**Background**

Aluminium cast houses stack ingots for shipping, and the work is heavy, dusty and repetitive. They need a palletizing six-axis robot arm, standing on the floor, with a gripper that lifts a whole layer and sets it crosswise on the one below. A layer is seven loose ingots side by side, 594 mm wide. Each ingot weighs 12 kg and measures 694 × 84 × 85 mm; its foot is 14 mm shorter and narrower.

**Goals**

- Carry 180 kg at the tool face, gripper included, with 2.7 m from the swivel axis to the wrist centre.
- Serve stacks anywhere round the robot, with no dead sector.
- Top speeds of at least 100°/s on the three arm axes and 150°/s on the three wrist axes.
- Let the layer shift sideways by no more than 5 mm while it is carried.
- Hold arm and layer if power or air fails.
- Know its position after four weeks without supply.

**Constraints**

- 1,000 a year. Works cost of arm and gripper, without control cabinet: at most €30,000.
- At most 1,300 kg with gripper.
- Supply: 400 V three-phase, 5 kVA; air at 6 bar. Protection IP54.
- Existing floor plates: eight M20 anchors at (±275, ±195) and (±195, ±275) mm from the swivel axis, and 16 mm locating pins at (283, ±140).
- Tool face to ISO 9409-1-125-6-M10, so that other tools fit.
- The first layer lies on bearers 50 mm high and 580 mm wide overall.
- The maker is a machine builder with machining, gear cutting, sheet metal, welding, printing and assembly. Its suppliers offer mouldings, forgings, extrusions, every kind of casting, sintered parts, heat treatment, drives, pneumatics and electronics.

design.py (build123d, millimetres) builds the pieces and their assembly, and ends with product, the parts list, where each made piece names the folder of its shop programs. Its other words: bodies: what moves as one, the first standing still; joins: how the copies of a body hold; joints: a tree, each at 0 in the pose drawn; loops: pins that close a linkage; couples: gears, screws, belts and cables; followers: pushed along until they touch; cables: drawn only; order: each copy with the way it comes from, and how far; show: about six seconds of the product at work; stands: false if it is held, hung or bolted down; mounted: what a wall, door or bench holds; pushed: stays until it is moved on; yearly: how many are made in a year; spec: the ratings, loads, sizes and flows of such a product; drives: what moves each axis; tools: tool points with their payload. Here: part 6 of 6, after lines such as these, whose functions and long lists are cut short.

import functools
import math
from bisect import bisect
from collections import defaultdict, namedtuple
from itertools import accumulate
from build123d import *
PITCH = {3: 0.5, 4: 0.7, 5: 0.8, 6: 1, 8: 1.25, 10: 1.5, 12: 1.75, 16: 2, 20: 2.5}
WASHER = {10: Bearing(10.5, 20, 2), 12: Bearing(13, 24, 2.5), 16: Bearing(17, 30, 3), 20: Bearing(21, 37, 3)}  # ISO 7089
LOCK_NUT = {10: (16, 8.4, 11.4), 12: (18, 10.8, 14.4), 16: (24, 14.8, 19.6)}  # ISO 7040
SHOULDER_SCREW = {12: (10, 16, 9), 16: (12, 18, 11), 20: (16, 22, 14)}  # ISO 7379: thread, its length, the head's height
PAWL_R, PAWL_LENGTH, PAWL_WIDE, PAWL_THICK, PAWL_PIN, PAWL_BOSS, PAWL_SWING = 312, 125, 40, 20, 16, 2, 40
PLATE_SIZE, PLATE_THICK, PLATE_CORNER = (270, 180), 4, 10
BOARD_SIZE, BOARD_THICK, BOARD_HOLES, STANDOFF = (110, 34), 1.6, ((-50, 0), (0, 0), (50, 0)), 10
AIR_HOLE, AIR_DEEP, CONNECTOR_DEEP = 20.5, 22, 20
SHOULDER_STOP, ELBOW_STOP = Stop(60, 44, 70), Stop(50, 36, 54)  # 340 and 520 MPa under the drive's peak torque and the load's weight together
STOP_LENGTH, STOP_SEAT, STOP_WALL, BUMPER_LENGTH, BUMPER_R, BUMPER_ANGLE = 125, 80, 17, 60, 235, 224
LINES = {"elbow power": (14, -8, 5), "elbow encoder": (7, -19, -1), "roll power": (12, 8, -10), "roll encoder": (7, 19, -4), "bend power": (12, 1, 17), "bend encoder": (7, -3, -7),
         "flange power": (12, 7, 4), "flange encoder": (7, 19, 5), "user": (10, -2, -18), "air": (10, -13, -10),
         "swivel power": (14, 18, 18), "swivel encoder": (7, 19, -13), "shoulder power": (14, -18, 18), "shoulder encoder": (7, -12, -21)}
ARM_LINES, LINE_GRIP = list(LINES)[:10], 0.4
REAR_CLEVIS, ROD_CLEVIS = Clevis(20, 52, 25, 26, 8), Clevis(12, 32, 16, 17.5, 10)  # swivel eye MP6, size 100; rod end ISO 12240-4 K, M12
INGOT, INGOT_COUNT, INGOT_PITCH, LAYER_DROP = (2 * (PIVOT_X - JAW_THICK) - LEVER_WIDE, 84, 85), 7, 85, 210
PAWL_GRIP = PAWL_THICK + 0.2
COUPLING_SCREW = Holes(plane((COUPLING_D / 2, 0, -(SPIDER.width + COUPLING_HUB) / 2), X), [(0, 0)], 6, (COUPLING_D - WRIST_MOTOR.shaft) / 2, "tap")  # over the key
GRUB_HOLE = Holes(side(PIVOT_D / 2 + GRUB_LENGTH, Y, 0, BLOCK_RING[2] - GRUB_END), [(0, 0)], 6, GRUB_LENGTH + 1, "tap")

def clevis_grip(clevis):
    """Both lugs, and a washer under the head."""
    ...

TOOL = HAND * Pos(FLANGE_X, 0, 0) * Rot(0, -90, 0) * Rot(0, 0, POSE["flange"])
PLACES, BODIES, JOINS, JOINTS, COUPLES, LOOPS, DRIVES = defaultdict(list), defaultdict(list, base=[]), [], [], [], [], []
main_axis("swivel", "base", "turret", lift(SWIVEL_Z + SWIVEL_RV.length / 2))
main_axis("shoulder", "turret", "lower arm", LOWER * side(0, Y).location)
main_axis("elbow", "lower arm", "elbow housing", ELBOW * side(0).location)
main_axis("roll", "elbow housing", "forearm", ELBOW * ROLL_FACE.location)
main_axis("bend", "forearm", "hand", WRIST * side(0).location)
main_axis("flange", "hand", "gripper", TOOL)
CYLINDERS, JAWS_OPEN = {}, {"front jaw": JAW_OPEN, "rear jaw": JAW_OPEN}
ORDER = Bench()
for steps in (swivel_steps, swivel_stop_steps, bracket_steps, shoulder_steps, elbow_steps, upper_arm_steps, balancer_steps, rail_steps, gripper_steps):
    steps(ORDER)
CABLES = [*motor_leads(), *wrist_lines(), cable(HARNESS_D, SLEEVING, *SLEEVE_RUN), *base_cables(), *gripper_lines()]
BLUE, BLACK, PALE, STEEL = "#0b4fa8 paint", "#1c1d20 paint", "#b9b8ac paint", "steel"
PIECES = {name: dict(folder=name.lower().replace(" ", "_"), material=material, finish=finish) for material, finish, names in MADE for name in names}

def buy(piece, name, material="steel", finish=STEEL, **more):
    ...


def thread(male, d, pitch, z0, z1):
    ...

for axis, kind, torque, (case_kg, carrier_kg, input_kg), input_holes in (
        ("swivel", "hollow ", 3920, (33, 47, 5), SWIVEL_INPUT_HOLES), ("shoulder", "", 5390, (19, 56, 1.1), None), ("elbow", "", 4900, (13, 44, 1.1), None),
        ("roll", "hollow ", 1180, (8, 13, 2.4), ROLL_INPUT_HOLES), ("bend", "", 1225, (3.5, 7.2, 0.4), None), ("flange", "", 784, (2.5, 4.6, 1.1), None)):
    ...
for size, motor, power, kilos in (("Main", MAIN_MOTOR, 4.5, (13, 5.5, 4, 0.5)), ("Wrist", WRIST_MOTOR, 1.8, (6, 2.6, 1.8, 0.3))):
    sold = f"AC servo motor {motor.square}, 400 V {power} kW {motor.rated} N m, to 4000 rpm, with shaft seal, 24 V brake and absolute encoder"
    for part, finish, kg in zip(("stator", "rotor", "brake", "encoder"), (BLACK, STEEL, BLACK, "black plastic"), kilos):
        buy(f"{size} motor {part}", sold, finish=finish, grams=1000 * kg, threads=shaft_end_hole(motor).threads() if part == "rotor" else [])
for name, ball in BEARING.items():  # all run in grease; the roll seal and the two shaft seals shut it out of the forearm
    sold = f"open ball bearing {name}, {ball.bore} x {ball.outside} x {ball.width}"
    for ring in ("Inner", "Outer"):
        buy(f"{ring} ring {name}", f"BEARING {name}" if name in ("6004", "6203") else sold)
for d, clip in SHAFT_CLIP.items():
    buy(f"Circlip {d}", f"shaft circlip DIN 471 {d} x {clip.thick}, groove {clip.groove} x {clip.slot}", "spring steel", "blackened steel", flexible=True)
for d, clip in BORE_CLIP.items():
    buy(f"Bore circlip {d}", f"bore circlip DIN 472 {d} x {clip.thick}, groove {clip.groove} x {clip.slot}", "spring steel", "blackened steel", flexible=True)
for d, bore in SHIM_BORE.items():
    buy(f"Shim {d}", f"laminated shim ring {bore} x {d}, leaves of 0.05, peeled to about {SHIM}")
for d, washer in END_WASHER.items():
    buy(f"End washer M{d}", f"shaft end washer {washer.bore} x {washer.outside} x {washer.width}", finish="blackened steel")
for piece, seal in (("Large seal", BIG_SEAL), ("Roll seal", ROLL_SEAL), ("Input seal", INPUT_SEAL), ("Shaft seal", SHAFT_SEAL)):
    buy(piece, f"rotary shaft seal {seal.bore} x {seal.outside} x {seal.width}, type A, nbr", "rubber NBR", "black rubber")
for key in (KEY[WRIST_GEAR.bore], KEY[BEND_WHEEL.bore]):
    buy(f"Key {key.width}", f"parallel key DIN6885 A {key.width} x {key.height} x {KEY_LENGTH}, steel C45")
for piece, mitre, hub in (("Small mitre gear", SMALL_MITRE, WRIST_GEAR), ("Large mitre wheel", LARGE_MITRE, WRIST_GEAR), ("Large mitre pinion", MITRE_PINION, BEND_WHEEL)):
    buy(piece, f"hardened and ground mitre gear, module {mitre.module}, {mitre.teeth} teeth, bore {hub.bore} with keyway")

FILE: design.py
PAINTED_OVER = ("M5x16", "M6x10", "M6x30", "M10x40", "M10x45", "M12x50", "M12x55")  # the screw heads on the covers and the reducers' flanges
PIECES.update({piece: {"bought": piece.replace("Screw", "ISO4762"), "finish": BLUE if piece.endswith(PAINTED_OVER) else "blackened steel"} for piece in PLACES if piece.startswith("Screw")})
PIECES.update({f"{piece} M{d}": {"bought": f"{standard} M{d}"} for piece, standard, sizes in (("Washer", "ISO7089", WASHER), ("Lock nut", "ISO7040", LOCK_NUT)) for d in sizes})
PIECES.update({"Set screw": {"bought": "ISO4026 M6x6"}, "Cover dowel": {"bought": "ISO2338 5x16"}, "Tool dowel": {"bought": "ISO2338 10x24"}})
PIECES["Grease plug"] = {"bought": "ISO4026 M10x10"}
GAS_SPRING = "nitrogen gas balancer, pulling, 28 to 36 kN, stroke 180, with bearing eyes"
AIR_CYLINDER = "compact air cylinder ISO 21287 100 x 50, 4710 N at 6 bar, with swivel eye MP6, rod end M12, check valves and reed switch"
JAW_COUPLING = "backlash-free jaw coupling, size 24, 60 N m, bores 19 with keyways"
PILLOW_BLOCK = "plummer block with a ball bearing insert, bore 20"  # the sizes of UCP204; its outer ring is drawn with the housing
buy("Balancer body", GAS_SPRING, finish="#2b2c30 paint", grams=17000)
buy("Balancer rod", GAS_SPRING, finish="blackened steel", grams=4200)
buy("Cylinder body", AIR_CYLINDER, "aluminium", "#55565a paint", grams=3200)
buy("Cylinder rod", AIR_CYLINDER, finish="chrome", grams=490)
buy("Pillow block", PILLOW_BLOCK, "cast iron", PALE, grams=580)
buy("Pillow block ring", PILLOW_BLOCK, grams=72, threads=GRUB_HOLE.threads())
buy("Valve", "pneumatic solenoid valve 5/2 with two coils, 24 V DC 3 W, G1/4, with twin fittings and silencers", "aluminium", "#77787a paint", grams=380)
buy("Layer sensor", "photoelectric proximity switch 24 V DC", "ABS", "black plastic", grams=40)
buy("Distributor", "passive sensor and actuator distribution box IP67, five M8 sockets, 24 V 2 A", "ABS", "black plastic", grams=110)
buy("Tube elbow", "swivelling push-in elbow for grease, M10 x 1, 8 mm tube", "brass", "nickel", threads=[thread(True, 10, 1, 0, -8)])
buy("Base connector", "heavy-duty connector 24B, bulkhead housing with two locking levers, earth contact and modular insert, 480 V 40 A", "aluminium", "grey paint", grams=320)
buy("Battery pack", "lithium primary battery pack 3.6 V 8 Ah in a holder, with fuse", "ABS", "black plastic", grams=90)
buy("Air inlet", "bulkhead union G3/8 to 10 mm tube, M20 x 1.5", "brass", "nickel", threads=[thread(True, 20, 1.5, 0, -AIR_DEEP)])
buy("Air inlet nut", "lock nut M20 x 1.5", "brass", "nickel", threads=[thread(False, 20, 1.5, 0, 6)])
buy("Standoff", "hexagon standoff M3 x 10, male and female", "brass", "nickel", threads=[thread(True, 3, 0.5, 0, -PLATE_THICK), thread(False, 3, 0.5, STANDOFF, STANDOFF - 7)])
buy("Ring terminal", "bare crimp ring terminal M6, 4-6 mm2", "copper", "tin")
buy("Tube grommet", "edge grommet for an 80 mm bore", "rubber NBR", "black rubber")
buy("Cable entry seal", "slit multiple cable grommet IP65 for a 110 mm bore, 14 lines of 7 to 14 mm", "rubber NBR", "black rubber")
buy("Clamp liner", "slit rubber cable grommet, 54 square, bore 50", "rubber NBR", "black rubber")
for piece, lines in (("Base liner", LINES), ("Elbow liner", ARM_LINES)):
    buy(piece, f"slit multiple cable grommet, 54 square, {len(lines)} lines of 7 to 14 mm", "rubber NBR", "black rubber")
buy("Line clamp", "twin hose clamp DIN 3015-3 for two 10 mm lines, with cover plate", "PP", "black plastic", grams=35)
buy("Thrust bearing", "needle thrust bearing AXK 2035 with two washers AS 2035, 20 x 35 x 4")
buy("Thrust shim", "laminated shim ring 20 x 35 x 5, half solid, leaves of 0.05, peeled to about 4")
buy("Coupling hub", JAW_COUPLING, "aluminium", "aluminium", threads=COUPLING_SCREW.threads())
buy("Coupling spider", JAW_COUPLING, "TPU", "red plastic")
buy("Large washer", "large or penny washer ISO7093 M8, 24 x 2, zinc steel", finish="zinc steel")
for piece, d, grip in (("Clevis bolt", REAR_CLEVIS.pin, clevis_grip(REAR_CLEVIS)), ("Rod bolt", ROD_CLEVIS.pin, clevis_grip(ROD_CLEVIS)), ("Lever screw", PAWL_PIN, PAWL_GRIP)):
    screw, length, _ = SHOULDER_SCREW[d]
    buy(piece, f"shoulder screw ISO 7379 {d} x {grip:.0f}, M{screw}", finish="blackened steel", threads=[thread(True, screw, PITCH[screw], -grip, -grip - length)])
buy("Needle bearing", "needle roller bearing NK 20/16, 20 x 28 x 16")
buy("Drawn cup bearing", "sealed drawn cup needle bearing HK2016-2RS, 20 x 26 x 16")
buy("Spring pin", "spring pin ISO 8752 6 x 45", "spring steel", "blackened steel")
for piece, stop in (("Shoulder bumper", SHOULDER_STOP), ("Elbow bumper", ELBOW_STOP)):
    buy(piece, f"polyurethane stop sleeve {stop.neck} x {stop.sleeve} x {BUMPER_LENGTH}, 95 Shore A", "TPU", "black rubber")
buy("Stop pad", "polyurethane stop pad 36 x 20 x 8, 95 Shore A", "TPU", "black rubber")
buy("Ingot", "aluminium ingot 12 kg", "aluminium", "aluminium", prop=True)

# Supply, all from the controller's cabinet through the two base connectors; its two-channel stop circuit cuts the amplifiers and the brake supply.
#   400 V three-phase from six amplifiers: 40 A peak to each main motor (4 mm2), 20 A peak to each wrist motor (1.5 mm2), each with earth.
#   24 V 6 A from the brake supply: one pair in each motor's power lead.
#   5 V 1.2 A and serial data to the six encoders, through the second connector; there the battery board adds 3.6 V 1 mA while the cabinet is off.
#   24 V 1 A user supply and I/O, to the gripper's distributor: two valve coils, two reed switches, layer sensor.
#   Earth goes from the first connector to a screw of its own in the base; the cabinet holds the breaker and the fuses.
#   Each motor has a power lead and an encoder lead of its own; with the user lead and the air hose they are the harness's fourteen lines.
product = {
    "name": "Six-axis handling robot, 180 kg, with ingot layer gripper",
    "yearly": 1000,
    "pieces": PIECES,
    "bodies": BODIES,
    # Screws are class 12.9 with thread locker; wrist covers, motor flanges, trunnion, bearing sleeve and the forearm's joint have liquid gasket; neither is drawn
    "joins": JOINS,
    # The ranges are the controller's. Swivel, shoulder and elbow have padded stops 2 to 3 degrees beyond both ends, and safety-rated limits of range and speed before them.
    "joints": JOINTS,
    "loops": LOOPS,
    "followers": [{"joint": "stop lever", "between": ["Stop lever-1", "Turret-1"], "pushed": True}],
    # The wrist is a differential: the bend motor also turns with roll, the flange motor with roll and bend. Each train follows its own joint only
    "couples": COUPLES,
    # At full load and reach the shoulder asks 10100 N m; the balancer takes 6100 and leaves 4040 at most to the motor. The elbow asks 3900.
    # The speeds are the axes' top speeds. The controller lowers speed and acceleration with the load, to keep within the peak torques and 5 kVA.
    # Balancer and swivel together tilt the shoulder's main bearing with 11700 N m, and 16400 in an emergency stop; its class allows 13000, and twice that briefly.
    "drives": DRIVES,
    "tools": [{"on": "Tool flange-1", "at": list(TOOL.position), "payload_kg": 180}],
    "cables": CABLES,
    "order": ORDER,
    "show": [
        {"move": {"swivel": -25, "shoulder": 24, "elbow": 30, "roll": 25, "bend": -6, "flange": 60}, "seconds": 1.8},
        {"move": {"swivel": -60, "shoulder": 34, "elbow": 0, "roll": 0, "bend": 34, "flange": 130}, "seconds": 1.8},
        {"move": {"shoulder": 38, "elbow": -6, "bend": 44}, "seconds": 0.9},
        {"move": JAWS_OPEN, "seconds": 0.6},
        {"move": {"shoulder": 34, "elbow": 0, "bend": 34, "layer": LAYER_DROP}, "seconds": 0.9},
    ],
    "stands": False,
    "mounted": ["Base-1"],
    "spec": {"grams": 1020000 + 52000, "volts": 400, "watts": 5000, "ip": 54, "mates": [["Tool flange-1", "PCD 125"]]},
}
